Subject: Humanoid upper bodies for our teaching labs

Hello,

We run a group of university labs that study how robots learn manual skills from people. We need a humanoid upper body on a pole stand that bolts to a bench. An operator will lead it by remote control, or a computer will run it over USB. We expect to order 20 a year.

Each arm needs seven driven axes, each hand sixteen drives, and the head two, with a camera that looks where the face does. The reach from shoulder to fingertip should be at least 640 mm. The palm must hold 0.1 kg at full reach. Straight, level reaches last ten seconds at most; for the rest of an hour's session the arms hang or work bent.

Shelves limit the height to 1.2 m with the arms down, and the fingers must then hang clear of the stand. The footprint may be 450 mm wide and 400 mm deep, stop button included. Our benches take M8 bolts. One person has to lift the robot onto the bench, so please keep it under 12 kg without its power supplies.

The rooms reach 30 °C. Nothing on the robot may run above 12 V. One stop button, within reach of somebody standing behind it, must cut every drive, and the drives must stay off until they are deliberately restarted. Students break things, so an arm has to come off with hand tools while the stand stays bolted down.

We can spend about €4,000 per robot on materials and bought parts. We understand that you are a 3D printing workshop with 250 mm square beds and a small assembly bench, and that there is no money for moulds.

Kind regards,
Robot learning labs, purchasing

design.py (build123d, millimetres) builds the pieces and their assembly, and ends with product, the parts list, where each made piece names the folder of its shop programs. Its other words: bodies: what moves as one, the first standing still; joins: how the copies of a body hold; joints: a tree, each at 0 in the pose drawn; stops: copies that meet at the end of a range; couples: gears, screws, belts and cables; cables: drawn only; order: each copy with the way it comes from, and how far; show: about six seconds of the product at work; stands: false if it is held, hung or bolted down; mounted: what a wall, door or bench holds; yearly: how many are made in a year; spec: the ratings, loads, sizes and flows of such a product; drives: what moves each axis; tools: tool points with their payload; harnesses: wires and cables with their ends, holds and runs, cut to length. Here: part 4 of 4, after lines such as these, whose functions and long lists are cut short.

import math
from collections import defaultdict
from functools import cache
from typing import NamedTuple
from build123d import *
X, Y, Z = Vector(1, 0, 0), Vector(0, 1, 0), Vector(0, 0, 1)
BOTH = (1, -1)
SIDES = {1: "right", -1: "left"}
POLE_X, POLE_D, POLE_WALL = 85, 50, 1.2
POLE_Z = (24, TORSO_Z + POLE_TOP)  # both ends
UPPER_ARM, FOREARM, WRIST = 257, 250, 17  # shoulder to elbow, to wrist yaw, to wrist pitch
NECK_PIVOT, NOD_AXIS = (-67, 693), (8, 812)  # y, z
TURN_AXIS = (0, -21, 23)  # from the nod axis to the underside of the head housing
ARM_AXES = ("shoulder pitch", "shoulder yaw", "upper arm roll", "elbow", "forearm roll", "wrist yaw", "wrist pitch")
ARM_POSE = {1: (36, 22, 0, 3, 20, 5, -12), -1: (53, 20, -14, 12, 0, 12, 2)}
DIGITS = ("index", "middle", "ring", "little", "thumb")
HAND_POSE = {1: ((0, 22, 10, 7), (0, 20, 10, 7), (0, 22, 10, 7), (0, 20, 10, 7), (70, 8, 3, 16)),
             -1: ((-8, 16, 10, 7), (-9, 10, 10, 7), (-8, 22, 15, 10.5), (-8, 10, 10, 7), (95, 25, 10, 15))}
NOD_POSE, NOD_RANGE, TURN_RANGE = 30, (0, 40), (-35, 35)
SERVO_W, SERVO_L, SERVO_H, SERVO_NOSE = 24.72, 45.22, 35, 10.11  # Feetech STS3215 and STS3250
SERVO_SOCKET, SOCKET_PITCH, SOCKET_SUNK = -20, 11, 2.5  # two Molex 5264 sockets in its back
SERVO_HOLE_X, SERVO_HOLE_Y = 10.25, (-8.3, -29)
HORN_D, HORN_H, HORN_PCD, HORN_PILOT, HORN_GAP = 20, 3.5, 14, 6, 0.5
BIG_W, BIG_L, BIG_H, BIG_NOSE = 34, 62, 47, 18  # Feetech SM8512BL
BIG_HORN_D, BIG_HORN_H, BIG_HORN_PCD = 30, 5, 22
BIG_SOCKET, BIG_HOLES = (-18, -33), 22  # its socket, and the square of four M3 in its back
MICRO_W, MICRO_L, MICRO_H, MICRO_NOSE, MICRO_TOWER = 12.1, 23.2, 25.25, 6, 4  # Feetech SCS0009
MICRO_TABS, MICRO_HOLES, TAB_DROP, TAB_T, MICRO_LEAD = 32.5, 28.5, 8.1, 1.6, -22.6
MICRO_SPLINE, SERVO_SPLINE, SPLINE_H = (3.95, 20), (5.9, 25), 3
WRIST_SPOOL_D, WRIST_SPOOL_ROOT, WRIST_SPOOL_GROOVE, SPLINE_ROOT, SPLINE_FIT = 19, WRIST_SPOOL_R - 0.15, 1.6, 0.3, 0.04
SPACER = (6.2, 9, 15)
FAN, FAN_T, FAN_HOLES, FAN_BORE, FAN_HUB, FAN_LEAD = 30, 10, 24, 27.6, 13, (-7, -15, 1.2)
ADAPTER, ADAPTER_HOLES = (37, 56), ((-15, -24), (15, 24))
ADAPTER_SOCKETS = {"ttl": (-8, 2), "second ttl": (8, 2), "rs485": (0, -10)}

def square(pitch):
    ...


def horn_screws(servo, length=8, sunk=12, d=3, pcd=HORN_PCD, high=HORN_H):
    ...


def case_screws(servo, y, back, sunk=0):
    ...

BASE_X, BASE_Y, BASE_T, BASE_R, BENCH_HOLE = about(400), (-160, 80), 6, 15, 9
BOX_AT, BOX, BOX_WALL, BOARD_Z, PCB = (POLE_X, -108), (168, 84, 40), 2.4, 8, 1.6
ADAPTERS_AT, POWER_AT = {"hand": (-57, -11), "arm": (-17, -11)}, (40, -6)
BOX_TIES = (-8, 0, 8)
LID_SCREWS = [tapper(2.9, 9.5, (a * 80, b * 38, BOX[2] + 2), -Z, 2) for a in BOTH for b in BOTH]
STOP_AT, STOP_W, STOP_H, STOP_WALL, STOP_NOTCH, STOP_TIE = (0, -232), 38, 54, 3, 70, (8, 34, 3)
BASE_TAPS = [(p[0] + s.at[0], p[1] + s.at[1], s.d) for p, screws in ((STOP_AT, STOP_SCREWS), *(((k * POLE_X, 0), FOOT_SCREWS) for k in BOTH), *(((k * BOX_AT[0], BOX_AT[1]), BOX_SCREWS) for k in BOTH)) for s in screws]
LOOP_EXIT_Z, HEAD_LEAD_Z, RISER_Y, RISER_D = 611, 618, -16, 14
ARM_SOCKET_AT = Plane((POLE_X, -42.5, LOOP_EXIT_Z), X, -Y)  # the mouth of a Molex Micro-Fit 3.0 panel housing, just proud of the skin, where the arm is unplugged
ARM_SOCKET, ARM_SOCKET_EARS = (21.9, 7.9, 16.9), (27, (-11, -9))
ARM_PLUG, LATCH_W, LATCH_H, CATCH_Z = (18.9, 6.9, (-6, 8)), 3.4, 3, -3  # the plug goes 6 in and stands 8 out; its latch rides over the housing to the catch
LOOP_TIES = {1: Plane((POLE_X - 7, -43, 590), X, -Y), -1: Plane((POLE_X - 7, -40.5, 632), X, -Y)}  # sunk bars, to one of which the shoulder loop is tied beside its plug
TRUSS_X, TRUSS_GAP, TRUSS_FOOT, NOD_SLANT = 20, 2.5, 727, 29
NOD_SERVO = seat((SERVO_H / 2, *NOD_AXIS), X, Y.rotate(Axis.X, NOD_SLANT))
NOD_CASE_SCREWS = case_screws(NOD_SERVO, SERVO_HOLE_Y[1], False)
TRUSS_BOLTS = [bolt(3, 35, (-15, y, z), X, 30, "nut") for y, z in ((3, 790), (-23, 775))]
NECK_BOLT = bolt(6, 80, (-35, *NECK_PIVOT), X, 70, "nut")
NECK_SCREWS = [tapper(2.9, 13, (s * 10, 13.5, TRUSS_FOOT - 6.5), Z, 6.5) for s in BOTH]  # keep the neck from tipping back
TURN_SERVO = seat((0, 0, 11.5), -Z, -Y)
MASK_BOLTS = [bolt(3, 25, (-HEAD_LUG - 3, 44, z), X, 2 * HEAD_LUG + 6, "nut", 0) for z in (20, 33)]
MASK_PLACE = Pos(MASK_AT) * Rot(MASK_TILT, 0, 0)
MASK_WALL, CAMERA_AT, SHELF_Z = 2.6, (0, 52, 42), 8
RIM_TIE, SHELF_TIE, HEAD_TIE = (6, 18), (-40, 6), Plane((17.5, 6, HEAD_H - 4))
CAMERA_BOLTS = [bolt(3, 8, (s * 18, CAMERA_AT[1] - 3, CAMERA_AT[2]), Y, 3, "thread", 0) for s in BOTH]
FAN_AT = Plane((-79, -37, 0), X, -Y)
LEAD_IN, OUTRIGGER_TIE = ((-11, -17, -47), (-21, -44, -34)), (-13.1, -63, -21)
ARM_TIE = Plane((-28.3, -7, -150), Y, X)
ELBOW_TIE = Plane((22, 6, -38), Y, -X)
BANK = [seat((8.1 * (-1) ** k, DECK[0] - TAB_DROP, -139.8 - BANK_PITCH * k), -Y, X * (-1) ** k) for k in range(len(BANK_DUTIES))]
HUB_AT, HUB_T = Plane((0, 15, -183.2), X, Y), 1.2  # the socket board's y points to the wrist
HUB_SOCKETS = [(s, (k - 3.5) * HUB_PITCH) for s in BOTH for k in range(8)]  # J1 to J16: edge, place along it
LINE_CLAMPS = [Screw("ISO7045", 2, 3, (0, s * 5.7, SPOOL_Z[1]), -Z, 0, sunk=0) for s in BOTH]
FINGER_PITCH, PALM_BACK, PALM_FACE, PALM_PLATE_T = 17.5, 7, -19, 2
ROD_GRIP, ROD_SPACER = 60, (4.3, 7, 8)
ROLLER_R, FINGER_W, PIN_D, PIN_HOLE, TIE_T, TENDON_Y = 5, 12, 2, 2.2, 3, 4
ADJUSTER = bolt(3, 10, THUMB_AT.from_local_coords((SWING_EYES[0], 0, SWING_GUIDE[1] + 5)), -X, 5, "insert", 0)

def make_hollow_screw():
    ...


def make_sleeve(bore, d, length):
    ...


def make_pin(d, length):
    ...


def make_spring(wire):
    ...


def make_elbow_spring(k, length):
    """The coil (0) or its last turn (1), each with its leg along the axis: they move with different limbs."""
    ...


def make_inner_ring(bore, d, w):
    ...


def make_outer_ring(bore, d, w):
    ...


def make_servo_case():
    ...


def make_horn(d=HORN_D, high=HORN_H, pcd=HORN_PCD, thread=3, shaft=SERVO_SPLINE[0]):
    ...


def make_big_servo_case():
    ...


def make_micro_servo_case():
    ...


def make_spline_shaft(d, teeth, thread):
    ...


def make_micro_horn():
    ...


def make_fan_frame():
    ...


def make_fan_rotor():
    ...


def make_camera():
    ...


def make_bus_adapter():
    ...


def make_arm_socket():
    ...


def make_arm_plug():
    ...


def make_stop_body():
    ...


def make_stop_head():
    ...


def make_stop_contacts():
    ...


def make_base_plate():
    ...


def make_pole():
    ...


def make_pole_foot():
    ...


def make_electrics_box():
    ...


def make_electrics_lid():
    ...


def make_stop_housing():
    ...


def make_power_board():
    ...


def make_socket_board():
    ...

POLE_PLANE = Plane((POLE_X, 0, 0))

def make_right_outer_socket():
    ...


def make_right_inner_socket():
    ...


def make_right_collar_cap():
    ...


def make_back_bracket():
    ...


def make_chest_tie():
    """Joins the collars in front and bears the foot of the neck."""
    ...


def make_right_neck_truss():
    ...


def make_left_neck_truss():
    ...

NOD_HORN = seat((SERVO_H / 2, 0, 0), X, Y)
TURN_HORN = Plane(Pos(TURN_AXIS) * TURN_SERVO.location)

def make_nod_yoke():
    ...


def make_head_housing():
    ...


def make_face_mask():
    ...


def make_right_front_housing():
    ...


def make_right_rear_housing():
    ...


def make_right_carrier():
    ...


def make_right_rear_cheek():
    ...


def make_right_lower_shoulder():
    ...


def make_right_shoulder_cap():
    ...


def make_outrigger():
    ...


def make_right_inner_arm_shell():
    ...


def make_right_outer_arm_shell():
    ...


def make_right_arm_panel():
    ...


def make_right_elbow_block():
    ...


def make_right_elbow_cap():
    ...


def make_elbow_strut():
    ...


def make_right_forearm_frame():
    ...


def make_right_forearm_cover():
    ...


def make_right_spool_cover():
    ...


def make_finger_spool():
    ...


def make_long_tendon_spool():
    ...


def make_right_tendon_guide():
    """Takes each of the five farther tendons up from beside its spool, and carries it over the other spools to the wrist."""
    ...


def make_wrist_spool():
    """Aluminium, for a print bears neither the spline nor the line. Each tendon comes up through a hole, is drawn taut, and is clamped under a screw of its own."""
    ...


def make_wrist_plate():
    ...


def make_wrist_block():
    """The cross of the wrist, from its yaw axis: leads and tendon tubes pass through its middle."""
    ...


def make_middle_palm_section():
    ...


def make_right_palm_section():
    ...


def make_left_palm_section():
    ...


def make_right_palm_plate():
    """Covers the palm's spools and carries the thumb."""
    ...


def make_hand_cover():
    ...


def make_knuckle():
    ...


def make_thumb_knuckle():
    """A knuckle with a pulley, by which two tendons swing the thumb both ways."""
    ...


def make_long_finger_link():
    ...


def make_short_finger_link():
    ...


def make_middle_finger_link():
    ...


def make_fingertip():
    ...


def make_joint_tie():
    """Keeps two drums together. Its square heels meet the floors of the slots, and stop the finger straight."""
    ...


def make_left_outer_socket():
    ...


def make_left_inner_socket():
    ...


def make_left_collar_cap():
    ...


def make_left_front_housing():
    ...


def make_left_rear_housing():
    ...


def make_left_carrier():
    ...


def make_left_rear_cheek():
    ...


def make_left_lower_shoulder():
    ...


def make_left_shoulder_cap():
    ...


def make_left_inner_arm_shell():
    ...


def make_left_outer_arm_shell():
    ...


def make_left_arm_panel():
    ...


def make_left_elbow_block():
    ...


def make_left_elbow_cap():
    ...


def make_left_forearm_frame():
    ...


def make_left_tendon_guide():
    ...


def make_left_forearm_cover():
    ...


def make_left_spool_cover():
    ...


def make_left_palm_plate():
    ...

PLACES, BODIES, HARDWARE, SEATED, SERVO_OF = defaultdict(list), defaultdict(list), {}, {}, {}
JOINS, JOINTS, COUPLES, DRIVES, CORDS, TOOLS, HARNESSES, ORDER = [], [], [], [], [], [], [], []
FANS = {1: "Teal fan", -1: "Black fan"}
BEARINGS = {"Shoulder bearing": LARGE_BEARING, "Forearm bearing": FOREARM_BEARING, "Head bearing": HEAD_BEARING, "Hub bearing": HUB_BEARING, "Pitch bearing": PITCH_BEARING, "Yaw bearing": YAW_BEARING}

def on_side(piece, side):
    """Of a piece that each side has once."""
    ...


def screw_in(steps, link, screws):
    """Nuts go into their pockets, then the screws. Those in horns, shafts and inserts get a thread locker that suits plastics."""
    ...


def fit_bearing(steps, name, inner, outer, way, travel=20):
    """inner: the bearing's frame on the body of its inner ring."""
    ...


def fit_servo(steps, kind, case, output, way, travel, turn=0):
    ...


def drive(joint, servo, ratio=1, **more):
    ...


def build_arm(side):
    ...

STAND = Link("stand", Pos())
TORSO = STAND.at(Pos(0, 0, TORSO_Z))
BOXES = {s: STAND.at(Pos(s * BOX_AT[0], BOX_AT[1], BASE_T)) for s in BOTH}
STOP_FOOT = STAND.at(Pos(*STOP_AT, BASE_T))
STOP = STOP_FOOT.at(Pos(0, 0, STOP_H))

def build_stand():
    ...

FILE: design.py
def build_head():
    yoke = TORSO.hinge("head nod", "nod yoke", Pos(0, *NOD_AXIS), -X, NOD_POSE, NOD_RANGE)
    head = yoke.hinge("head turn", "head", Pos(TURN_AXIS), Z, 0, TURN_RANGE)
    neck, skull, face, mask = [], [], [], head.at(MASK_PLACE)
    TORSO.fit(neck, "Right neck truss")
    drive("head nod", fit_servo(neck, "Light servo", TORSO.at(NOD_SERVO), yoke, -Z, 40, -NOD_POSE - NOD_SLANT))
    TORSO.fit(neck, "Left neck truss", -X, 40)
    screw_in(neck, TORSO, [*TRUSS_BOLTS, *NOD_CASE_SCREWS])
    housing = head.fit(skull, "Head housing")
    rings = fit_bearing(skull, "Head bearing", head._replace(body=yoke.body), head, -Z)
    drive("head turn", fit_servo(skull, "Light servo", head.at(TURN_SERVO), yoke, -Z, 60))
    screw_in(skull, head, case_screws(TURN_SERVO, SERVO_HOLE_Y[1], False, 12))
    JOINS.extend([[rings[1], housing, "glue"], [rings[0], yoke.fit(skull, "Nod yoke", -Z, 20), "glue"]])
    screw_in(skull, yoke, horn_screws(TURN_HORN, sunk=16))
    yoke.bring_group(neck, "head drive", skull, X, 70)
    screw_in(neck, yoke, horn_screws(NOD_HORN))
    mask.fit(face, "Face mask")
    mask.at(Pos(CAMERA_AT)).fit(face, "Camera", Y, 50)
    screw_in(face, mask, CAMERA_BOLTS)
    head.bring_group(neck, "face", face, Y, 60)
    screw_in(neck, head, MASK_BOLTS)
    TORSO.bring_group(ORDER, "neck and head", neck, Z, 80)
    screw_in(ORDER, TORSO, [NECK_BOLT, *NECK_SCREWS])
    return head


build_stand()
ARMS = {side: build_arm(side) for side in BOTH}
HEAD = build_head()
for box in BOXES.values():
    box.fit(ORDER, "Electrics lid", Z, 50)
    screw_in(ORDER, box, LID_SCREWS)


def bus_wires(a, b, plus, data, amps, sizes=(22, 26), colours=("black", "red", "white")):
    """Feetech's pin order: ground, supply, data."""
    rows = zip(("GND", plus, data), (sizes[0], *sizes), colours, (amps, amps, 0.02))
    return [[net, f"{a}.{pin}", f"{b}.{pin}", f"AWG{size} silicone {colour}", load] for pin, (net, size, colour, load) in enumerate(rows, 1)]


def end(copy, link, by, at, out, row, **more):
    return {"on": copy, "by": by, "at": link.point(*at), "out": link.way(out), "row": link.way(row * link.side)} | more


def socket(joint, k):
    """One of the two sockets of the servo that drives a joint."""
    copy = SERVO_OF[joint]
    return end(copy, SEATED[copy], "SPOX 3", (k * SOCKET_PITCH / 2, SERVO_SOCKET, SOCKET_SUNK - SERVO_H), -Z, X, keyed="both sockets lie on the same bus")


def tie(copy, link, at, along):
    return {"tie": copy, "at": link.point(*at), "along": link.way(along)}


def tie_on(copy, bridge, d):
    """On a tie bridge, round a bundle of that diameter."""
    return tie(copy, bridge, (0, 0, 4.1 + d / 2), Y)


def led(link, *points):
    return [link.point(*p) for p in points]


def harness(name, ends, runs, wires, holds=None, tied=(), **more):
    """runs: an end or hold, the points by which the fitter leads it, the next end or hold; tied: the runs that are bundled with ties."""
    lengths = CUT_LENGTHS.get(name) or CUT_LENGTHS.get(name.partition(" ")[2]) or [0] * len(runs)
    runs = [[a, length, *rest] for (a, *rest), length in zip(runs, lengths, strict=True)]
    HARNESSES.append({"name": name, "ends": ends, "holds": holds or {}, "runs": [{"via": run, "cover": "ties"} if k in tied else run for k, run in enumerate(runs)], "wires": wires} | more)


def adapter(side, bus):
    return f"Bus adapter-{2 * BOTH.index(side) + list(ADAPTERS_AT).index(bus) + 1}", BOXES[side].at(Pos(*ADAPTERS_AT[bus], BOARD_Z + PCB))


def adapter_socket(side, bus, name):
    return end(*adapter(side, bus), "SPOX 4" if name == "rs485" else "SPOX 3", (*ADAPTER_SOCKETS[name], 6), Z, X, keyed="an adapter's two sockets lie on the same bus, and the data lead's plugs have no supply pin")


def wire_box(side):
    box, board, name = BOXES[side], on_side("Power board", side), SIDES[side]
    ends = {"board": {"board": board, "ref": "J3"}, "adapter": end(*adapter(side, "arm"), "ferrule", (0, ADAPTER[1] / 2, 4), Y, X, pitch=5)}
    harness(f"{name} arm supply", ends, [["board", *led(box, (20, 17, 34), (3, 24, 33), (-13, 30, 22)), "adapter"]],
            [["+12V", "board.1", "adapter.1", "AWG20 silicone red", AMPS["adapter"]], ["GND", "board.2", "adapter.2", "AWG20 silicone black", AMPS["adapter"]]], after=adapter(side, "arm")[0])
    ends = {"board": {"board": board, "ref": "J7"}, **{bus: adapter_socket(side, bus, "second ttl") for bus in ADAPTERS_AT}}
    harness(f"{name} data lead", ends, [["board", *led(box, (52, 17, 32), (20, 2, 35), (-2, -7, 31)), "arm"], ["board", *led(box, (54, 13, 33), (0, -22, 37), (-40, -16, 34)), "hand"]],
            [[net, f"board.{k}", pin, f"AWG26 silicone {colour}", 0.02] for k, (net, pin, colour) in enumerate(DATA_PINS, 1)], after=adapter(side, "arm")[0])
    notch, foot = -side * STOP_NOTCH, STOP_FOOT._replace(side=side)
    ends = {"board": {"board": board, "ref": "J6"}, "button": end("Stop button contacts-1", STOP, "solder", (side * 4.4, 0, -33), -Z, Y, pitch=13.3, after="Stop button contacts-1")}
    inside = [(10, -18, 27), ((10 + notch) / 2, -22, 35), (0.9 * notch, -28, 33)]
    harness(f"{name} stop lead", ends, [["board", *led(box, *inside), "notch"], ["notch", *led(foot, (12, 60, 22)), "tie"], ["tie", *led(foot, (5, 12, 8)), "button"]],
            [[net, f"board.{pin}", f"button.{pin}", "AWG24 silicone yellow", 0.05] for pin, net in enumerate(("AUX12", "SAFE"), 1)],
            {"notch": {"by": "glue", "on": on_side("Electrics box", side), "at": box.point(notch, -40.8, 27.6), "along": box.way(-Y)},
             "tie": tie_on("Stop housing-1", foot.at(Pos(STOP_TIE)), 2.8)}, after="@stop")


def box_tie(side, k, d):
    return tie_on(on_side("Electrics box", side), BOXES[side].at(Pos(BOX_TIES[k], 36, 3)), d)


def up_the_pole(side, k):
    x = BOX_TIES[k]
    return led(STAND.at(Pos(side * POLE_X, 0, 0)), (0.8 * x, -42, 14), (0.7 * x, -20, 18), (x, -11, 42), (x, 0, 200), (x, 0, POLE_Z[1] - 64))


def wire_shoulder(side):
    """The pitch servo's RS485 lead and the fan's lead hang out of the shoulder housing, and are dropped down the pole."""
    mount, pole, box = ARMS[side][0], TORSO._replace(side=side).at(POLE_PLANE), BOXES[side]
    big = SERVO_OF[mount.named("shoulder pitch")]
    ends = {"rs485": adapter_socket(side, "arm", "rs485"), "aux": {"board": on_side("Power board", side), "ref": "J5", "fitted_in_place": True},
            "pitch": end(big, SEATED[big], "SPOX 4", (-BIG_W / 2, *BIG_SOCKET), -X, Z, after=f"{mount.handed('front housing')}-1"),
            "fan": end(f"{FANS[side]} frame-1", mount.at(FAN_AT), "lead", FAN_LEAD, -Y, X, pitch=1)}
    runs = [["rs485", *led(box, (-15, -16, 28), (-1, 10, 25), (7, 24, 12)), "box"], ["aux", *led(box, (8, 10, 29), (3, 16, 23), (5, 26, 12)), "box"],
            ["box", *up_the_pole(side, 2), *led(pole, (8 * side, -3, 600)), "top"],
            ["top", *led(mount, (-97, -23, -42), (-97, -27, -28)), "pitch"], ["top", *led(mount, (-93, -21, -42), (-87, -23, -27), (-86, -33, -19)), "fan"]]
    wires = [*([net, f"rs485.{pin}", f"pitch.{pin}", size, amps] for pin, (net, size, amps) in enumerate(RS485, 1)),
             ["AUX12", "aux.1", "fan.1", "AWG28 silicone red", 0.07], ["GND", "aux.2", "fan.2", "AWG28 silicone black", 0.07]]
    holds = {"box": box_tie(side, 2, 3.8), "top": {"at": pole.point(0, RISER_Y + 2, 632), "along": pole.way(Z - Y * 0.2)}}
    harness(mount.named("shoulder lead"), ends, runs, wires, holds, tied=[2], after="@" + mount.named("shoulder"))


def wire_pole(side):
    """A straight extension from the power board to the arm's socket. It is dropped down the pole before the halves of the pole socket close on its housing."""
    pole, housing, board = TORSO._replace(side=side).at(POLE_PLANE), on_side("Arm socket", side), on_side("Power board", side)
    ends = {"board": {"board": board, "ref": "J4", "after": board},
            "top": end(f"{pole.handed('inner socket')}-1", TORSO._replace(side=side).at(ARM_SOCKET_AT), "Micro-Fit 2x6", (0, 0, -ARM_SOCKET[2]), -Z, X, drawn=housing)}
    runs = [["board", *led(BOXES[side], (34, 14, 35), (14, 10, 32), (2, 20, 16)), "box"], ["box", *up_the_pole(side, 1), *led(pole, (0, 6, 594), (0, -8, LOOP_EXIT_Z - 1)), "top"]]
    wires = [[net, f"board.{pin}", f"top.{pin}", f"{size} {colour}", amps] for pin, (net, colour, amps, size, *_) in enumerate(ARM_PINS, 1)]
    harness(pole.named("riser"), ends, runs, wires, {"box": box_tie(side, 1, 6.2) | {"after": board}}, tied=[1], after=housing)


def wire_arm(side):
    """The trunk is laid into the open arm, and plugged in behind the shoulder. Yaw, roll and elbow each have a feed of their own, and pass the data on from socket to socket."""
    mount, _, lower, upper, elbow, forearm, _, _ = ARMS[side]
    named, torso, crook = mount.named, TORSO._replace(side=side), upper.at(Pos(0, 0, -UPPER_ARM))
    opened, sockets, outrigger, plug = "@" + named("forearm and hand"), forearm.own("Socket board"), lower.own("Outrigger"), on_side("Arm plug", side)
    ends = {"plug": end(on_side("Arm socket", side), torso.at(ARM_SOCKET_AT), "Micro-Fit 2x6", (0, 0, ARM_PLUG[2][1]), Z, X, drawn=plug, after=plug, fitted_in_place=True),
            "yaw": socket(named("shoulder yaw"), 1), "second yaw": socket(named("shoulder yaw"), -1), "roll": socket(named("upper arm roll"), 1), "second roll": socket(named("upper arm roll"), -1),
            "elbow servo": socket(named("elbow"), 1), "sockets": {"board": sockets, "ref": "J17", "after": sockets}}
    holds = {"torso": tie(f"{torso.handed('inner socket')}-1", torso.at(LOOP_TIES[side]), (0, 0, 3.2), Y * -side) | {"after": plug},
             "hub": tie(outrigger, lower, OUTRIGGER_TIE, Y) | {"after": outrigger}, "upper": tie_on(upper.own("inner arm shell"), upper.at(ARM_TIE), 4.4),
             "elbow": tie_on(elbow.own("elbow block"), elbow.at(ELBOW_TIE), 3.8), "forearm": tie(forearm.own("forearm frame"), forearm, (-9.3, 20.6, -116.5), -Z) | {"after": sockets}}
    runs = [["plug", *led(torso.at(ARM_SOCKET_AT), (-2, -4 * side, 17), (-6, -10 * side, 10)), "torso"], ["torso", *led(torso.at(POLE_PLANE), *SHOULDER_LOOPS[side]), "hub"],
            ["hub", *led(lower, (-15, -48, -27), (-13.5, -31, -38), (-6, -20, -46), (4, -21, -41), (5.5, -22.5, -28)), "second yaw"],
            ["hub", *led(lower, (-16, -48, -31), (-14, -32, -42), (-4, -8, -47), (3, 15, -55)), *led(upper, (3, 17, -75), (5, 15, -108), (5.5, -6, -122)), "roll"],
            ["hub", *led(lower, (-19, -48, -26), (-17.5, -30, -37.5), (-9, -23, -41), (-5.5, -22.5, -28)), "yaw"],
            ["hub", *led(lower, (-20, -48, -30), (-18, -31, -42), (-10, -8, -46), (-3, 14, -54)), *led(upper, (-3, 17, -75), (-12, 14, -108)), "upper"],
            ["second roll", *led(upper, (-8, -19, -120), (-19, -10, -135)), "upper"],
            ["upper", *led(crook, (-10, 0, 82), (9, 6, 66), (15, 6.5, 48), (17.5, 6.5, 28)), "elbow servo"],
            ["upper", *led(crook, (-8, -3, 78), (13, 0, 56), (19.5, 0, 34), (18.5, 0, 12)), *led(elbow, (18, 2, -12)), "elbow"],
            ["elbow", *led(elbow, (16, 3, -62)), *led(forearm, (-4, 15, -73), (-12, 20.5, -81), (-14, 20.5, -100)), "forearm"], ["forearm", *led(forearm, (-5, 23.5, -128)), "sockets"]]
    wires = [[net, f"plug.{pin}", to, f"{size} {colour}", amps] for pin, (net, colour, amps, _, size, to) in enumerate(ARM_PINS, 1)]
    wires += [["ARM", f"{a}.3", f"{b}.3", "AWG26 silicone white", 0.02] for a, b in (("second yaw", "roll"), ("second roll", "elbow servo"))]
    harness(named("trunk"), ends, runs, wires, holds, after=opened)
    early = {"after": sockets}  # plugged while the forearm is open
    chain = [("elbow", "forearm roll", [*led(crook, (17.5, -5.5, 13)), *led(elbow, (16.5, -6, -2), (15.5, -19, -10), (3, -24, -12))]),
             ("forearm roll", "wrist yaw", [*led(elbow, (12, -19, -18.5), (18, -13, -28), (17, -4, -56)), *led(forearm, (0, 14, -72), (-5, 21, -79), (-3, 24, -89), (5, 24.5, -103))]),
             ("wrist yaw", "wrist pitch", led(forearm, (5, 24.5, -120), (-5, 24.5, -103)))]
    for k, (a, b, way) in enumerate(chain):
        ends = {"a": socket(named(a), -1), "b": socket(named(b), 1) | ({} if k else early)}
        harness(named(f"{b} lead"), ends, [["a", *way, "b"]], bus_wires("a", "b", "ARM12", "ARM", round((len(chain) - k) * AMPS["light servo"], 1), (24, 28)), after=sockets if k else opened)


def wire_hand(side):
    """Each micro servo's own lead, cut to length and given a PicoBlade plug, goes to the nearer edge of the socket board; those of the palm cross the wrist behind its rod."""
    forearm, wrist, palm = ARMS[side][5:]
    bank, in_palm = ([copy for copy in BODIES[link.body] if "Micro servo case" in copy] for link in (forearm, palm))
    for s in BOTH:
        for k, copy in enumerate(bank[s < 0::2] + (in_palm[4:] if s > 0 else in_palm[2:4] + in_palm[:2])[::-1]):
            servo, z, number = SEATED[copy], HUB_AT.origin.Z - HUB_SOCKETS[k][1], k + 1 + 8 * (s != side)
            if k < 4:
                start = BANK[2 * k + (s < 0)].origin.Z
                step = math.copysign(min(5, abs(z - start) / 3), z - start)
                way = led(forearm, (s * 18.5, 11, start + step), (s * 17.5, 16.5, z - step))
            else:
                x, lane, far = s * FINGER_PITCH * (1.5 if k < 6 else 0.5), s * (8 - 2.2 * (k - 4)), k % 2 == 0
                gap = x - s * (FINGER_PITCH / 2 - 1.2)
                way = led(palm, *([((x + gap) / 2, 10, -43), (gap, 10, -36), (gap, 10, -16)] if far else []), ((lane + (gap if far else x)) / 2, 10, -8), (lane, 7.5, 1))
                way += [*led(wrist, (lane + 2 * s, 5, 0)), *led(forearm, (lane, 11, -238), (lane, 16, -229), (lane + 9 * s, 13 + k, -215), (s * 15, 17.5, z - 4))]
            ends = {"servo": end(copy, servo, "lead", (0, MICRO_NOSE, MICRO_LEAD), Y, X, pitch=1), "board": {"board": forearm.own("Socket board"), "ref": f"J{number}", "keyed": "all sockets lie on the same bus"}}
            harness(forearm.named(f"hand lead {k + 1 + 8 * (s < 0)}"), ends, [["servo", *way, "board"]], bus_wires("board", "servo", f"+5V_{number}", "HAND", AMPS["finger"], (30, 30), SERVO_COLOURS), after=forearm.own("spool cover"))


def wire_head():
    """The head's two servos hang on the left arm's bus."""
    mask, shell, done = HEAD.at(MASK_PLACE), "Face mask-1", "@neck and head"
    holds = {"box": box_tie(-1, 0, 3.3), "neck": tie("Left neck truss-1", TORSO, (-10, 10.5, 770), Z), "shelf": tie(shell, mask, (*SHELF_TIE, SHELF_Z + 2.8), Y)}
    runs = [["adapter", *led(BOXES[-1], (-24, -3, 27), (-11, 12, 23), (-8, 24, 12)), "box"],
            ["box", *up_the_pole(-1, 0), *led(TORSO, (-84, 6, 604), (-62, 0, HEAD_LEAD_Z), (-24, 0, HEAD_LEAD_Z), (-3, -4, 645), (0, -4, 715), (0, 9, 742), (-5, 12, 757)), "neck"],
            ["neck", *led(TORSO, (-20, 20, 795), (-28, 16, 822)), *led(mask, (-30, -22, -25), (-38, -14, 6)), "shelf"], ["shelf", *led(mask, (-36, 22, 15), (-25, 12, 20), (-14, -14, 10)), "turn"]]
    harness("head lead", {"adapter": adapter_socket(-1, "arm", "ttl"), "turn": socket("head turn", 1)}, runs, bus_wires("adapter", "turn", "+12V", "ARM", 0.6, colours=SERVO_COLOURS), holds, tied=[1], after=done)
    harness("nod lead", {"a": socket("head turn", -1), "b": socket("head nod", 1)},
            [["a", *led(mask, (-4, -22, 30), (-14, -6, 68), (-34, 3, 50)), "rim"], ["rim", *led(mask, (-44, -10, 8), (-31, -22, -8), (-32, -12, -48)), *led(TORSO, (-34, 4, 816)), "b"]],
            bus_wires("a", "b", "+12V", "ARM", 0.4, colours=SERVO_COLOURS), {"rim": tie(shell, mask, (-52, -2, RIM_TIE[1]), -Z)}, after=done)
    ends = {"camera": end("Camera-1", mask, "USB-C", CAMERA_AT, -Y, Z, after="Camera-1"), "host": {"by": "open", "at": STAND.point(60, -190, 2), "out": STAND.way(Y)}}
    holds = {"head": tie_on("Head housing-1", HEAD.at(HEAD_TIE), 3), "groove": tie("Right neck truss-1", TORSO, (0, -46, 748), Vector(0, -0.5, -0.85))}
    runs = [["camera", *led(mask, (0, 15, 38), (0, -8, 24), (10, -22, 6)), "head"], ["head", *led(HEAD, (18, -22, 50), (18, -30, 10)), *led(TORSO, (6, -41, 800)), "groove"],
            ["groove", *led(TORSO, (0, -66, 716), (0, -79, 696), (-3, -83, 672), (16, -100, 590), (32, -118, 520), (35, -122, 380), (40, -130, 300)), *led(STAND, (60, -164, 40)), "host"]]
    harness("camera cable", ends, runs, [], holds, cables=[{"kind": "USB flex cable black", "d": 3, "from": "camera", "to": "host", "amps": 0.3}])


# The most that each feed carries without end: with the payload held still in the worst pose for that feed, or, in the chain from the elbow on, three servos at their rated torque;
# for the hand, all that its supply gives; and single servos at their rated torque.
AMPS = {"pitch": 1.7, "yaw": 3.7, "roll": 1.6, "arm held": 1.9, "arm": 2.7, "adapter": 2.3, "hand": 4, "light servo": 0.9, "finger": 0.32}
SERVO_COLOURS = ("brown", "red", "orange")
RS485 = (("B", "AWG26 silicone yellow", 0.05), ("A", "AWG26 silicone orange", 0.05), ("+12V", "AWG22 silicone red", AMPS["pitch"]), ("GND", "AWG22 silicone black", AMPS["pitch"]))
DATA_PINS = (("HAND", "hand.3", "yellow"), ("ARM", "arm.3", "white"), ("GND", "arm.1", "black"), ("GND", "hand.1", "black"))
# The arm plug's pins: net, colour, amps, wire in the pole and in the arm, and where it goes there. A Micro-Fit contact takes one wire, of 1.85 at most over its insulation:
# AWG18 PTFE is 1.70, AWG20 flex 1.75, and AWG22 silicone 1.67.
HAND_WIRE, ARM_WIRE, SERVO_WIRE, DATA_WIRE = ("AWG18 PTFE", "AWG20 flex"), *((f"AWG{size} silicone",) * 2 for size in (22, 24, 26))
ARM_PINS = (("+5V", "orange", AMPS["hand"], *HAND_WIRE, "sockets.2"), ("YAW12", "red", AMPS["yaw"] / 2, *SERVO_WIRE, "yaw.2"), ("YAW12", "red", AMPS["yaw"] / 2, *SERVO_WIRE, "second yaw.2"),
            ("GND", "brown", AMPS["hand"], *HAND_WIRE, "sockets.3"), ("ARM12", "red", AMPS["arm"], *ARM_WIRE, "elbow servo.2"), ("ROLL12", "red", AMPS["roll"], *SERVO_WIRE, "roll.2"),
            ("HAND", "yellow", 0.02, *DATA_WIRE, "sockets.1"), ("ARM", "white", 0.02, *DATA_WIRE, "yaw.3"), ("GND", "black", AMPS["yaw"] / 2, *SERVO_WIRE, "yaw.1"),
            ("GND", "black", AMPS["yaw"] / 2, *SERVO_WIRE, "second yaw.1"), ("GND", "black", AMPS["arm"], *ARM_WIRE, "elbow servo.1"), ("GND", "black", AMPS["roll"], *SERVO_WIRE, "roll.1"))
SHOULDER_LOOPS = {1: [(0, -56, 570), (26, -78, 548), (54, -90, 538), (72, -72, 562), (86, -56, 606)], -1: [(-3, -56, 648), (20, -80, 644), (48, -76, 628), (72, -58, 610), (86, -34, 606)]}
CUT_LENGTHS = {  # free lengths of each harness's runs
    "arm supply": [65], "data lead": [95, 150], "right stop lead": [110, 60, 42], "left stop lead": [90, 60, 42], "shoulder lead": [80, 50, 740, 47, 55], "riser": [80, 735],
    "right trunk": [42, 245, 95, 225, 80, 215, 55, 115, 162, 100, 28], "left trunk": [42, 215, 95, 225, 80, 215, 55, 115, 165, 104, 28],
    "right forearm roll lead": [79], "left forearm roll lead": [81], "wrist yaw lead": [130], "wrist pitch lead": [41],
    **{f"hand lead {k}": [length] for k, length in enumerate((29, 20, 27, 45, 150, 115, 135, 94, 21, 23, 38, 60, 153, 115, 134, 93), 1)},
    "right hand lead 7": [133], "right hand lead 14": [113], "left hand lead 13": [151],
    "head lead": [65, 945, 186, 115], "nod lead": [165, 180], "camera cable": [110, 205, 846]}
for side in BOTH:
    wire_box(side)
    wire_shoulder(side)
    wire_pole(side)
    wire_arm(side)
    wire_hand(side)
wire_head()


# ================================================================ parts list
BLACK, RED = "#38363c plastic", "#d3122a plastic"
HANDED = ("outer socket", "inner socket", "collar cap", "front housing", "rear housing", "carrier", "rear cheek", "lower shoulder", "shoulder cap", "inner arm shell", "outer arm shell",
          "arm panel", "elbow block", "elbow cap", "forearm frame", "tendon guide", "forearm cover", "spool cover", "palm plate", "palm section", "neck truss")

PRINTED = ("Pole foot", "Electrics box", "Electrics lid", "Stop housing", "Back bracket", "Chest tie", "Nod yoke", "Head housing", "Face mask", "Outrigger", "Elbow strut", "Finger spool", "Long tendon spool",
           "Wrist plate", "Wrist block", "Middle palm section", "Hand cover", "Knuckle", "Thumb knuckle", "Long finger link", "Short finger link", "Middle finger link", "Fingertip", "Joint tie",
           *(f"{side.title()} {piece}" for piece in HANDED for side in SIDES.values()))
FILAMENT = dict.fromkeys(("Pole foot", "Back bracket", "Chest tie", "Right arm panel", "Left arm panel"), RED) | {"Finger spool": "white plastic", "Long tendon spool": "white plastic", "Stop housing": "yellow plastic"}
BLACKENED = ("TAPPING", "ISO4762 M4", "ISO4762 M6", "ISO7089")
COARSE = {2: 0.4, 3: 0.5, 4: 0.7, 5: 0.8}


def made(name, material, finish, **more):
    return {name: {"folder": name.lower().replace(" ", "_"), "material": material, "finish": finish} | more}


def tapped(d, start, end):
    return {"male": False, "d": d, "pitch": COARSE[d], "from": start, "to": end}


def horn_threads(d=3, pcd=HORN_PCD, high=HORN_H):
    return [tapped(d, (x, y, high), (x, y, HORN_GAP)) for x, y in square(pcd / math.sqrt(2))]


def unit(bought, *parts):
    """parts: name, material, finish, grams and, if it has any, threads."""
    return {name: {"bought": bought, "material": material, "finish": finish, "grams": grams} | ({"threads": threads[0]} if threads else {}) for name, material, finish, grams, *threads in parts}


def sealed_bearing(name, number, grams):
    return unit("ball bearing {} {} x {} x {}".format(number, *BEARINGS[name]), *((f"{name} {ring} ring", "bearing steel", "ground steel", share * grams) for ring, share in (("inner", 0.4), ("outer", 0.6))))


CASE_THREADS = [tapped(2, (s * SERVO_HOLE_X, y, a), (s * SERVO_HOLE_X, y, b)) for s in BOTH for y in SERVO_HOLE_Y for a, b in ((0, -5), (-SERVO_H, 5 - SERVO_H))]
BIG_THREADS = [tapped(3, (x, y, -BIG_H), (x, y, 8 - BIG_H)) for x, y in square(BIG_HOLES)]
PIECES = {
    **{name: made(name, "PLA", FILAMENT.get(name, BLACK))[name] for name in PRINTED},
    **made("Base plate", "aluminium 5052-H32", "aluminium", threads=[tapped(d, (x, y, BASE_T), (x, y, 0)) for x, y, d in BASE_TAPS]),
    **made("Wrist spool", "aluminium 6061-T6", "aluminium", threads=[tapped(s.d, s.at, (*s.at[:2], SPLINE_ROOT)) for s in LINE_CLAMPS]),
    **made("Pole", "stainless steel 304", "polished stainless steel"),
    **made("Power board", "FR4", "green"),
    **made("Socket board", "FR4", "blue"),
    **unit("Feetech SM8512BL brushless RS485 bus servo, 12 V, 8.3 N m, with horn", ("Big servo case", "aluminium", "#1fa89a paint", 203, BIG_THREADS), ("Big servo output", "aluminium", "aluminium", 12, horn_threads(4, BIG_HORN_PCD, BIG_HORN_H))),
    **unit("Feetech STS3250 bus servo, 12 V, 4.9 N m, with horn", ("Strong servo case", "aluminium", "black paint", 70.5, CASE_THREADS), ("Strong servo output", "aluminium", "aluminium", 4, horn_threads())),
    **unit("Feetech STS3215 bus servo, 12 V, 2.9 N m, with horn", ("Light servo case", "PA6-GF30", "black plastic", 51, CASE_THREADS), ("Light servo output", "aluminium", "aluminium", 4, horn_threads())),
    **unit("Feetech STS3215 bus servo, 12 V, 2.9 N m, bare 25T spline", ("Wrist servo case", "PA6-GF30", "black plastic", 53.9, CASE_THREADS), ("Wrist servo output", "steel", "steel", 1.1, [tapped(3, (0, 0, SPLINE_H), (0, 0, -3))])),
    **unit("Feetech SCS0009 micro bus servo, 4 to 7.4 V, 0.23 N m, with lead and two-arm horn", ("Micro servo case", "PC", "#20445e plastic", 12.7), ("Micro servo output", "PA6", "white plastic", 0.5, [tapped(2, (0, 0, SPLINE_H), (0, 0, -3))])),
    **unit("axial fan 30 x 30 x 10, 12 V, 0.8 W, teal", ("Teal fan frame", "PBT-GF30", BLACK, 5.2), ("Teal fan rotor", "PBT-GF30", "#1fa89a plastic", 3.6)),
    **unit("axial fan 30 x 30 x 10, 12 V, 0.8 W, black", ("Black fan frame", "PBT-GF30", BLACK, 5.2), ("Black fan rotor", "PBT-GF30", "black plastic", 3.6)),
    **unit("USB camera 1080p, 5 V, with USB-C socket", ("Camera", "ABS", "black plastic", 45, [tapped(3, (s.at[0], 0, 0), (s.at[0], 7, 0)) for s in CAMERA_BOLTS])),
    **unit("USB-C serial bus servo adapter module, TTL and RS485, 5 to 12 V, 6 A", ("Bus adapter", "FR4", "#1b3f8f plastic", 16)),
    **unit("latching mushroom stop switch for a 16 mm hole, twist release, 2 NC, 3 A",
           ("Stop button body", "PA6", "black plastic", 5, [{"male": True, "d": 16, "pitch": 1, "from": [0, 0, -9.5], "to": [0, 0, -0.5]}]), ("Stop button head", "PA6", "red plastic", 6),
           ("Stop button nut", "PA6", "grey plastic", 1.5, [{"male": False, "d": 16, "pitch": 1, "from": [0, 0, 0], "to": [0, 0, 4]}]), ("Stop button contacts", "PA6", "grey plastic", 5)),
    **unit("Molex Micro-Fit 3.0 panel housing 43020-1200, 12 pins, 5 A a pin", ("Arm socket", "PA6", "black plastic", 2.2)),
    **unit("Molex Micro-Fit 3.0 cable housing with latch 43025-1200, 12 pins, 5 A a pin", ("Arm plug", "PA6", "black plastic", 1.8)),
    **unit("round spacer M6 x 15, bore 6.2, outside 9", ("Spacer", "steel", "zinc steel", 4)),
    **unit("round spacer M4 x 8, bore 4.3, outside 7", ("Rod spacer", "aluminium", "aluminium", 0.5)),
    **unit("half-length grooved pin ISO 8745 2 x 12", ("Grooved finger pin", "steel", "steel", 0.3)),
    **unit("compression spring 3 x 0.3 wire, 17 coils, 20 free", ("Return spring", "spring steel", "steel", 0.1)),
    **unit("compression spring 3 x 0.4 wire, 16 coils, 20 free", ("Knuckle spring", "spring steel", "steel", 0.13)),
    **unit("torsion spring 2 wire, 5.8 coils, 39 mean diameter, legs along its axis, left-wound for the right elbow and right-wound for the left",
           ("Elbow spring coil", "spring steel", "steel", 15), ("Elbow spring end", "spring steel", "steel", 3)),
    **unit("vented socket screw M3 x 10, bore 1", ("Hollow screw", "stainless steel 304", "steel", 0.8, [tapped(ADJUSTER.d, (0, 0, -ADJUSTER.length), (0, 0, 0)) | {"male": True}])),
    **sealed_bearing("Shoulder bearing", "6810-2RS", 52),
    **sealed_bearing("Forearm bearing", "6809-2RS", 40),
    **sealed_bearing("Hub bearing", "636-ZZ", 13),
    **sealed_bearing("Yaw bearing", "MR104-ZZ", 1.3),
    **{f"{name} {ring} ring": {"bought": f"BEARING {number}"} for name, number in (("Head bearing", 6805), ("Pitch bearing", 684)) for ring in ("inner", "outer")},
    **{name: {"bought": bought} | ({"finish": "blackened steel"} if bought.startswith(BLACKENED) else {}) for name, (bought, _, _) in HARDWARE.items()},
}


def arm_to(side, *angles):
    return {f"{SIDES[side]} {axis}": angle - now for axis, angle, now in zip(ARM_AXES, angles, ARM_POSE[side])}


def hand_to(side, bend, curl, thumb):
    move = {f"{SIDES[side]} thumb {joint}": angle - now for joint, angle, now in zip(("swing", "bend", "curl", "tip"), thumb, HAND_POSE[side][4])}
    for digit, now in zip(DIGITS[:4], HAND_POSE[side]):
        move |= {f"{SIDES[side]} {digit} {joint}": angle - was for joint, angle, was in zip(("spread", "bend", "curl"), (0, bend, curl), now)}
    return move


OPEN, GRIP = (0, 0, (30, 0, 0, 0)), (50, 28, (85, 5, 4, 8))
SHOW = [
    {"move": arm_to(1, 60, 45, -35, 100, 60, -20, -10) | hand_to(1, *OPEN) | arm_to(-1, 65, 10, 0, 15, 0, 0, -20) | hand_to(-1, *OPEN) | {"head nod": -25, "head turn": -25}, "seconds": 1.6},
    {"move": arm_to(1, 60, 45, 5, 105, 60, 20, 10) | hand_to(-1, *GRIP) | {"head nod": -10, "head turn": 20}, "seconds": 1},
    {"move": arm_to(1, 60, 45, -35, 100, 60, -20, -10) | arm_to(-1, 35, 15, 25, 95, -60, 0, 25) | {"head nod": -15, "head turn": 10}, "seconds": 1.6},
    {"move": arm_to(1, *ARM_POSE[1]) | hand_to(1, *GRIP) | arm_to(-1, *ARM_POSE[-1]) | hand_to(-1, *OPEN) | {"head nod": 0, "head turn": 0}, "seconds": 1.8},
]


def copies(name, piece=None):
    if piece is None:
        _, make, sizes = HARDWARE[name]
        piece = make(*sizes)
    return [place * piece for place in PLACES[name]]


if __name__ == "__main__":
    assembly = Compound(children=[
        *copies("Base plate", make_base_plate()),  # Base plate
        *copies("Pole foot", make_pole_foot()),  # Pole foot
        *copies("Pole", make_pole()),  # Pole
        *copies("Right inner socket", make_right_inner_socket()),  # Right inner socket
        *copies("Arm socket", make_arm_socket()),  # Arm socket
        *copies("Arm plug", make_arm_plug()),  # Arm plug
        *copies("Right outer socket", make_right_outer_socket()),  # Right outer socket
        *copies("Electrics box", make_electrics_box()),  # Electrics box
        *copies("Power board", make_power_board()),  # Power board
        *copies("Bus adapter", make_bus_adapter()),  # Bus adapter
        *copies("Left inner socket", make_left_inner_socket()),  # Left inner socket
        *copies("Left outer socket", make_left_outer_socket()),  # Left outer socket
        *copies("Back bracket", make_back_bracket()),  # Back bracket
        *copies("Chest tie", make_chest_tie()),  # Chest tie
        *copies("Stop housing", make_stop_housing()),  # Stop housing
        *copies("Stop button body", make_stop_body()),  # Stop button body
        *copies("Stop button head", make_stop_head()),  # Stop button head
        *copies("Stop button nut", make_sleeve(16, 20, 4)),  # Stop button nut
        *copies("Stop button contacts", make_stop_contacts()),  # Stop button contacts
        *copies("Right carrier", make_right_carrier()),  # Right carrier
        *copies("Shoulder bearing inner ring", make_inner_ring(*BEARINGS["Shoulder bearing"])),  # Shoulder bearing inner ring
        *copies("Shoulder bearing outer ring", make_outer_ring(*BEARINGS["Shoulder bearing"])),  # Shoulder bearing outer ring
        *copies("Big servo case", make_big_servo_case()),  # Big servo case
        *copies("Big servo output", make_horn(BIG_HORN_D, BIG_HORN_H, BIG_HORN_PCD, 4, 7.6)),  # Big servo output
        *copies("Right front housing", make_right_front_housing()),  # Right front housing
        *copies("Right rear housing", make_right_rear_housing()),  # Right rear housing
        *copies("Teal fan frame", make_fan_frame()),  # Teal fan frame
        *copies("Teal fan rotor", make_fan_rotor()),  # Teal fan rotor
        *copies("Right lower shoulder", make_right_lower_shoulder()),  # Right lower shoulder
        *copies("Light servo case", make_servo_case()),  # Light servo case
        *copies("Light servo output", make_horn()),  # Light servo output
        *copies("Strong servo case", make_servo_case()),  # Strong servo case
        *copies("Strong servo output", make_horn()),  # Strong servo output
        *copies("Right inner arm shell", make_right_inner_arm_shell()),  # Right inner arm shell
        *copies("Right shoulder cap", make_right_shoulder_cap()),  # Right shoulder cap
        *copies("Right elbow block", make_right_elbow_block()),  # Right elbow block
        *copies("Right forearm frame", make_right_forearm_frame()),  # Right forearm frame
        *copies("Forearm bearing inner ring", make_inner_ring(*BEARINGS["Forearm bearing"])),  # Forearm bearing inner ring
        *copies("Forearm bearing outer ring", make_outer_ring(*BEARINGS["Forearm bearing"])),  # Forearm bearing outer ring
        *copies("Wrist servo case", make_servo_case()),  # Wrist servo case
        *copies("Wrist servo output", make_spline_shaft(*SERVO_SPLINE, 3)),  # Wrist servo output
        *copies("Wrist spool", make_wrist_spool()),  # Wrist spool
        *copies("Micro servo case", make_micro_servo_case()),  # Micro servo case
        *copies("Micro servo output", make_micro_horn()),  # Micro servo output
        *copies("Finger spool", make_finger_spool()),  # Finger spool
        *copies("Long tendon spool", make_long_tendon_spool()),  # Long tendon spool
        *copies("Right tendon guide", make_right_tendon_guide()),  # Right tendon guide
        *copies("Socket board", make_socket_board()),  # Socket board
        *copies("Left palm section", make_left_palm_section()),  # Left palm section
        *copies("Knuckle", make_knuckle()),  # Knuckle
        *copies("Grooved finger pin", make_pin(PIN_D, FINGER_W)),  # Grooved finger pin
        *copies("Long finger link", make_long_finger_link()),  # Long finger link
        *copies("Return spring", make_spring(0.3)),  # Return spring
        *copies("Knuckle spring", make_spring(0.4)),  # Knuckle spring
        *copies("Joint tie", make_joint_tie()),  # Joint tie
        *copies("Middle finger link", make_middle_finger_link()),  # Middle finger link
        *copies("Fingertip", make_fingertip()),  # Fingertip
        *copies("Middle palm section", make_middle_palm_section()),  # Middle palm section
        *copies("Right palm section", make_right_palm_section()),  # Right palm section
        *copies("Short finger link", make_short_finger_link()),  # Short finger link
        *copies("Wrist block", make_wrist_block()),  # Wrist block
        *copies("Wrist pin"),  # Wrist pin
        *copies("Pitch bearing inner ring", make_inner_ring(*BEARINGS["Pitch bearing"])),  # Pitch bearing inner ring
        *copies("Pitch bearing outer ring", make_outer_ring(*BEARINGS["Pitch bearing"])),  # Pitch bearing outer ring
        *copies("Right palm plate", make_right_palm_plate()),  # Right palm plate
        *copies("Hollow screw", make_hollow_screw()),  # Hollow screw
        *copies("Thumb knuckle", make_thumb_knuckle()),  # Thumb knuckle
        *copies("Rod spacer", make_sleeve(*ROD_SPACER)),  # Rod spacer
        *copies("Wrist plate", make_wrist_plate()),  # Wrist plate
        *copies("Yaw bearing inner ring", make_inner_ring(*BEARINGS["Yaw bearing"])),  # Yaw bearing inner ring
        *copies("Yaw bearing outer ring", make_outer_ring(*BEARINGS["Yaw bearing"])),  # Yaw bearing outer ring
        *copies("Right spool cover", make_right_spool_cover()),  # Right spool cover
        *copies("Right forearm cover", make_right_forearm_cover()),  # Right forearm cover
        *copies("Hand cover", make_hand_cover()),  # Hand cover
        *copies("Spacer", make_sleeve(*SPACER)),  # Spacer
        *copies("Right elbow cap", make_right_elbow_cap()),  # Right elbow cap
        *copies("Right outer arm shell", make_right_outer_arm_shell()),  # Right outer arm shell
        *copies("Right arm panel", make_right_arm_panel()),  # Right arm panel
        *copies("Elbow spring coil", make_elbow_spring(0, 13.4)),  # Elbow spring coil
        *copies("Elbow spring end", make_elbow_spring(1, 2)),  # Elbow spring end
        *copies("Elbow strut", make_elbow_strut()),  # Elbow strut
        *copies("Hub bearing inner ring", make_inner_ring(*BEARINGS["Hub bearing"])),  # Hub bearing inner ring
        *copies("Hub bearing outer ring", make_outer_ring(*BEARINGS["Hub bearing"])),  # Hub bearing outer ring
        *copies("Right collar cap", make_right_collar_cap()),  # Right collar cap
        *copies("Right rear cheek", make_right_rear_cheek()),  # Right rear cheek
        *copies("Outrigger", make_outrigger()),  # Outrigger
        *copies("Left carrier", make_left_carrier()),  # Left carrier
        *copies("Left front housing", make_left_front_housing()),  # Left front housing
        *copies("Left rear housing", make_left_rear_housing()),  # Left rear housing
        *copies("Black fan frame", make_fan_frame()),  # Black fan frame
        *copies("Black fan rotor", make_fan_rotor()),  # Black fan rotor
        *copies("Left lower shoulder", make_left_lower_shoulder()),  # Left lower shoulder
        *copies("Left inner arm shell", make_left_inner_arm_shell()),  # Left inner arm shell
        *copies("Left shoulder cap", make_left_shoulder_cap()),  # Left shoulder cap
        *copies("Left elbow block", make_left_elbow_block()),  # Left elbow block
        *copies("Left forearm frame", make_left_forearm_frame()),  # Left forearm frame
        *copies("Left tendon guide", make_left_tendon_guide()),  # Left tendon guide
        *copies("Left palm plate", make_left_palm_plate()),  # Left palm plate
        *copies("Left spool cover", make_left_spool_cover()),  # Left spool cover
        *copies("Left forearm cover", make_left_forearm_cover()),  # Left forearm cover
        *copies("Left elbow cap", make_left_elbow_cap()),  # Left elbow cap
        *copies("Left outer arm shell", make_left_outer_arm_shell()),  # Left outer arm shell
        *copies("Left arm panel", make_left_arm_panel()),  # Left arm panel
        *copies("Left collar cap", make_left_collar_cap()),  # Left collar cap
        *copies("Left rear cheek", make_left_rear_cheek()),  # Left rear cheek
        *copies("Right neck truss", make_right_neck_truss()),  # Right neck truss
        *copies("Left neck truss", make_left_neck_truss()),  # Left neck truss
        *copies("Head housing", make_head_housing()),  # Head housing
        *copies("Head bearing inner ring", make_inner_ring(*BEARINGS["Head bearing"])),  # Head bearing inner ring
        *copies("Head bearing outer ring", make_outer_ring(*BEARINGS["Head bearing"])),  # Head bearing outer ring
        *copies("Nod yoke", make_nod_yoke()),  # Nod yoke
        *copies("Face mask", make_face_mask()),  # Face mask
        *copies("Camera", make_camera()),  # Camera
        *copies("Electrics lid", make_electrics_lid()),  # Electrics lid
        *copies("Cap screw M3x10"),  # Cap screw M3x10
        *copies("Cap screw M3x16"),  # Cap screw M3x16
        *copies("Cap screw M3x20"),  # Cap screw M3x20
        *copies("Cap screw M3x25"),  # Cap screw M3x25
        *copies("Cap screw M3x35"),  # Cap screw M3x35
        *copies("Cap screw M3x6"),  # Cap screw M3x6
        *copies("Cap screw M3x8"),  # Cap screw M3x8
        *copies("Cap screw M4x10"),  # Cap screw M4x10
        *copies("Cap screw M4x12"),  # Cap screw M4x12
        *copies("Cap screw M4x20"),  # Cap screw M4x20
        *copies("Cap screw M4x25"),  # Cap screw M4x25
        *copies("Cap screw M4x30"),  # Cap screw M4x30
        *copies("Cap screw M4x35"),  # Cap screw M4x35
        *copies("Cap screw M4x50"),  # Cap screw M4x50
        *copies("Cap screw M4x65"),  # Cap screw M4x65
        *copies("Cap screw M4x8"),  # Cap screw M4x8
        *copies("Cap screw M5x12"),  # Cap screw M5x12
        *copies("Cap screw M5x70"),  # Cap screw M5x70
        *copies("Cap screw M6x35"),  # Cap screw M6x35
        *copies("Cap screw M6x80"),  # Cap screw M6x80
        *copies("Insert M3"),  # Insert M3
        *copies("Insert M4"),  # Insert M4
        *copies("Insert M6"),  # Insert M6
        *copies("Jam nut M3"),  # Jam nut M3
        *copies("Lock nut M3"),  # Lock nut M3
        *copies("Lock nut M4"),  # Lock nut M4
        *copies("Lock nut M5"),  # Lock nut M5
        *copies("Lock nut M6"),  # Lock nut M6
        *copies("Pan screw M2x3"),  # Pan screw M2x3
        *copies("Pan screw M2x6"),  # Pan screw M2x6
        *copies("Tapping screw 2.2x22"),  # Tapping screw 2.2x22
        *copies("Tapping screw 2.2x6.5"),  # Tapping screw 2.2x6.5
        *copies("Tapping screw 2.2x9.5"),  # Tapping screw 2.2x9.5
        *copies("Tapping screw 2.9x13"),  # Tapping screw 2.9x13
        *copies("Tapping screw 2.9x16"),  # Tapping screw 2.9x16
        *copies("Tapping screw 2.9x8"),  # Tapping screw 2.9x8
        *copies("Tapping screw 2.9x9.5"),  # Tapping screw 2.9x9.5
        *copies("Tapping screw 2x16"),  # Tapping screw 2x16
        *copies("Tapping screw 2x8"),  # Tapping screw 2x8
        *copies("Washer M3"),  # Washer M3
        *copies("Washer M6"),  # Washer M6
    ])

product = {
    "name": "Pole-mounted humanoid upper body",
    "yearly": 20,
    "pieces": PIECES,
    "bodies": BODIES,
    "joins": JOINS,
    "joints": JOINTS,  # the ranges are the controller's; a finger spreads fully only together with its neighbours
    "stops": [{"joint": "stop button", "at": 4, "between": ["Stop button head-1", "Stop button body-1"]}],
    "couples": COUPLES,
    # A level arm with its payload asks more than the rated torque of axes 1 to 3, and of the elbow where it would bend downward, and is held only briefly. Axis 2 is nearest to its stall of 4.9 N m:
    # 4.8 N m at most, and 4.3 N m with the sparse fill that the arm's pieces are given. It holds a straight arm without end to 22 degrees.
    "drives": DRIVES,
    "tools": TOOLS,
    # Each side has two double-insulated supplies, which stand apart, two bus adapters and a power board. Every servo holds its own driver and encoder, and none has a brake.
    # 12 V 8 A supply, barrel jack J1 (8 A), fuse 8 A slow, relay K1 (8 A), and then four feeds. The worst pose for all together takes 6.8 A with head, fan and coils.
    #   YAW12:  fuse 5 A slow, "riser", two pins of the arm plug, "trunk", both sockets of the yaw servo (3 A each).
    #   ROLL12: fuse 3 A slow, "riser", arm plug, "trunk", roll servo.
    #   ARM12:  fuse 5 A slow, "riser", arm plug, "trunk", elbow servo, from which three leads chain forearm roll, wrist yaw and wrist pitch.
    #   +12V:   fuse 4 A slow, "arm supply", arm adapter, "shoulder lead" (RS485), pitch servo. On the left, "head lead" and "nod lead" chain the head's two.
    # +5V:   5 V 4 A supply, XT30 plug J2, fuse 5 A slow, relay K1, "riser", arm plug, "trunk", socket board, a resettable fuse of 1.1 A for each servo, "hand lead" 1 to 16.
    #        Both buses' data reach the power board by the "data lead", which carries no supply, so no plug can join 12 V to 5 V.
    # AUX12: from the fused 12 V through 0.5 A: the fan by the "shoulder lead", and through one contact of the stop button, by the "stop lead", the start button and the coils of K1 and K2.
    # K2 holds both coils. The stop button cuts all drives, and the arms sink, while the fans run on; after it, or after a loss of supply, only the start button brings power back.
    # The camera takes 5 V 0.3 A from the computer by the "camera cable".
    # Stall currents are 3.2 A (pitch), 4.2 A (yaw, elbow), 2.7 A (the other arm and head servos) and 1 A (hand). Each drive can have its peak, but not all at once:
    # the computer reads each servo's load, and shares out by their torque limits what holding leaves of the 8 A. Of the hand's 4 A, twelve servos can have their rated torque,
    # or all sixteen three quarters of it. It lowers the arm when a servo reports 50 C, to spare the PLA; if it doesn't, the overload guard in the yaw and elbow servos eases them off.
    "harnesses": HARNESSES,
    "cables": CORDS,
    "order": ORDER,
    "show": SHOW,
    "stands": False,
    "mounted": ["Base plate-1"],  # by four M8 bolts through the bench
    "spec": {"grams": 9540, "volts": 12},
}
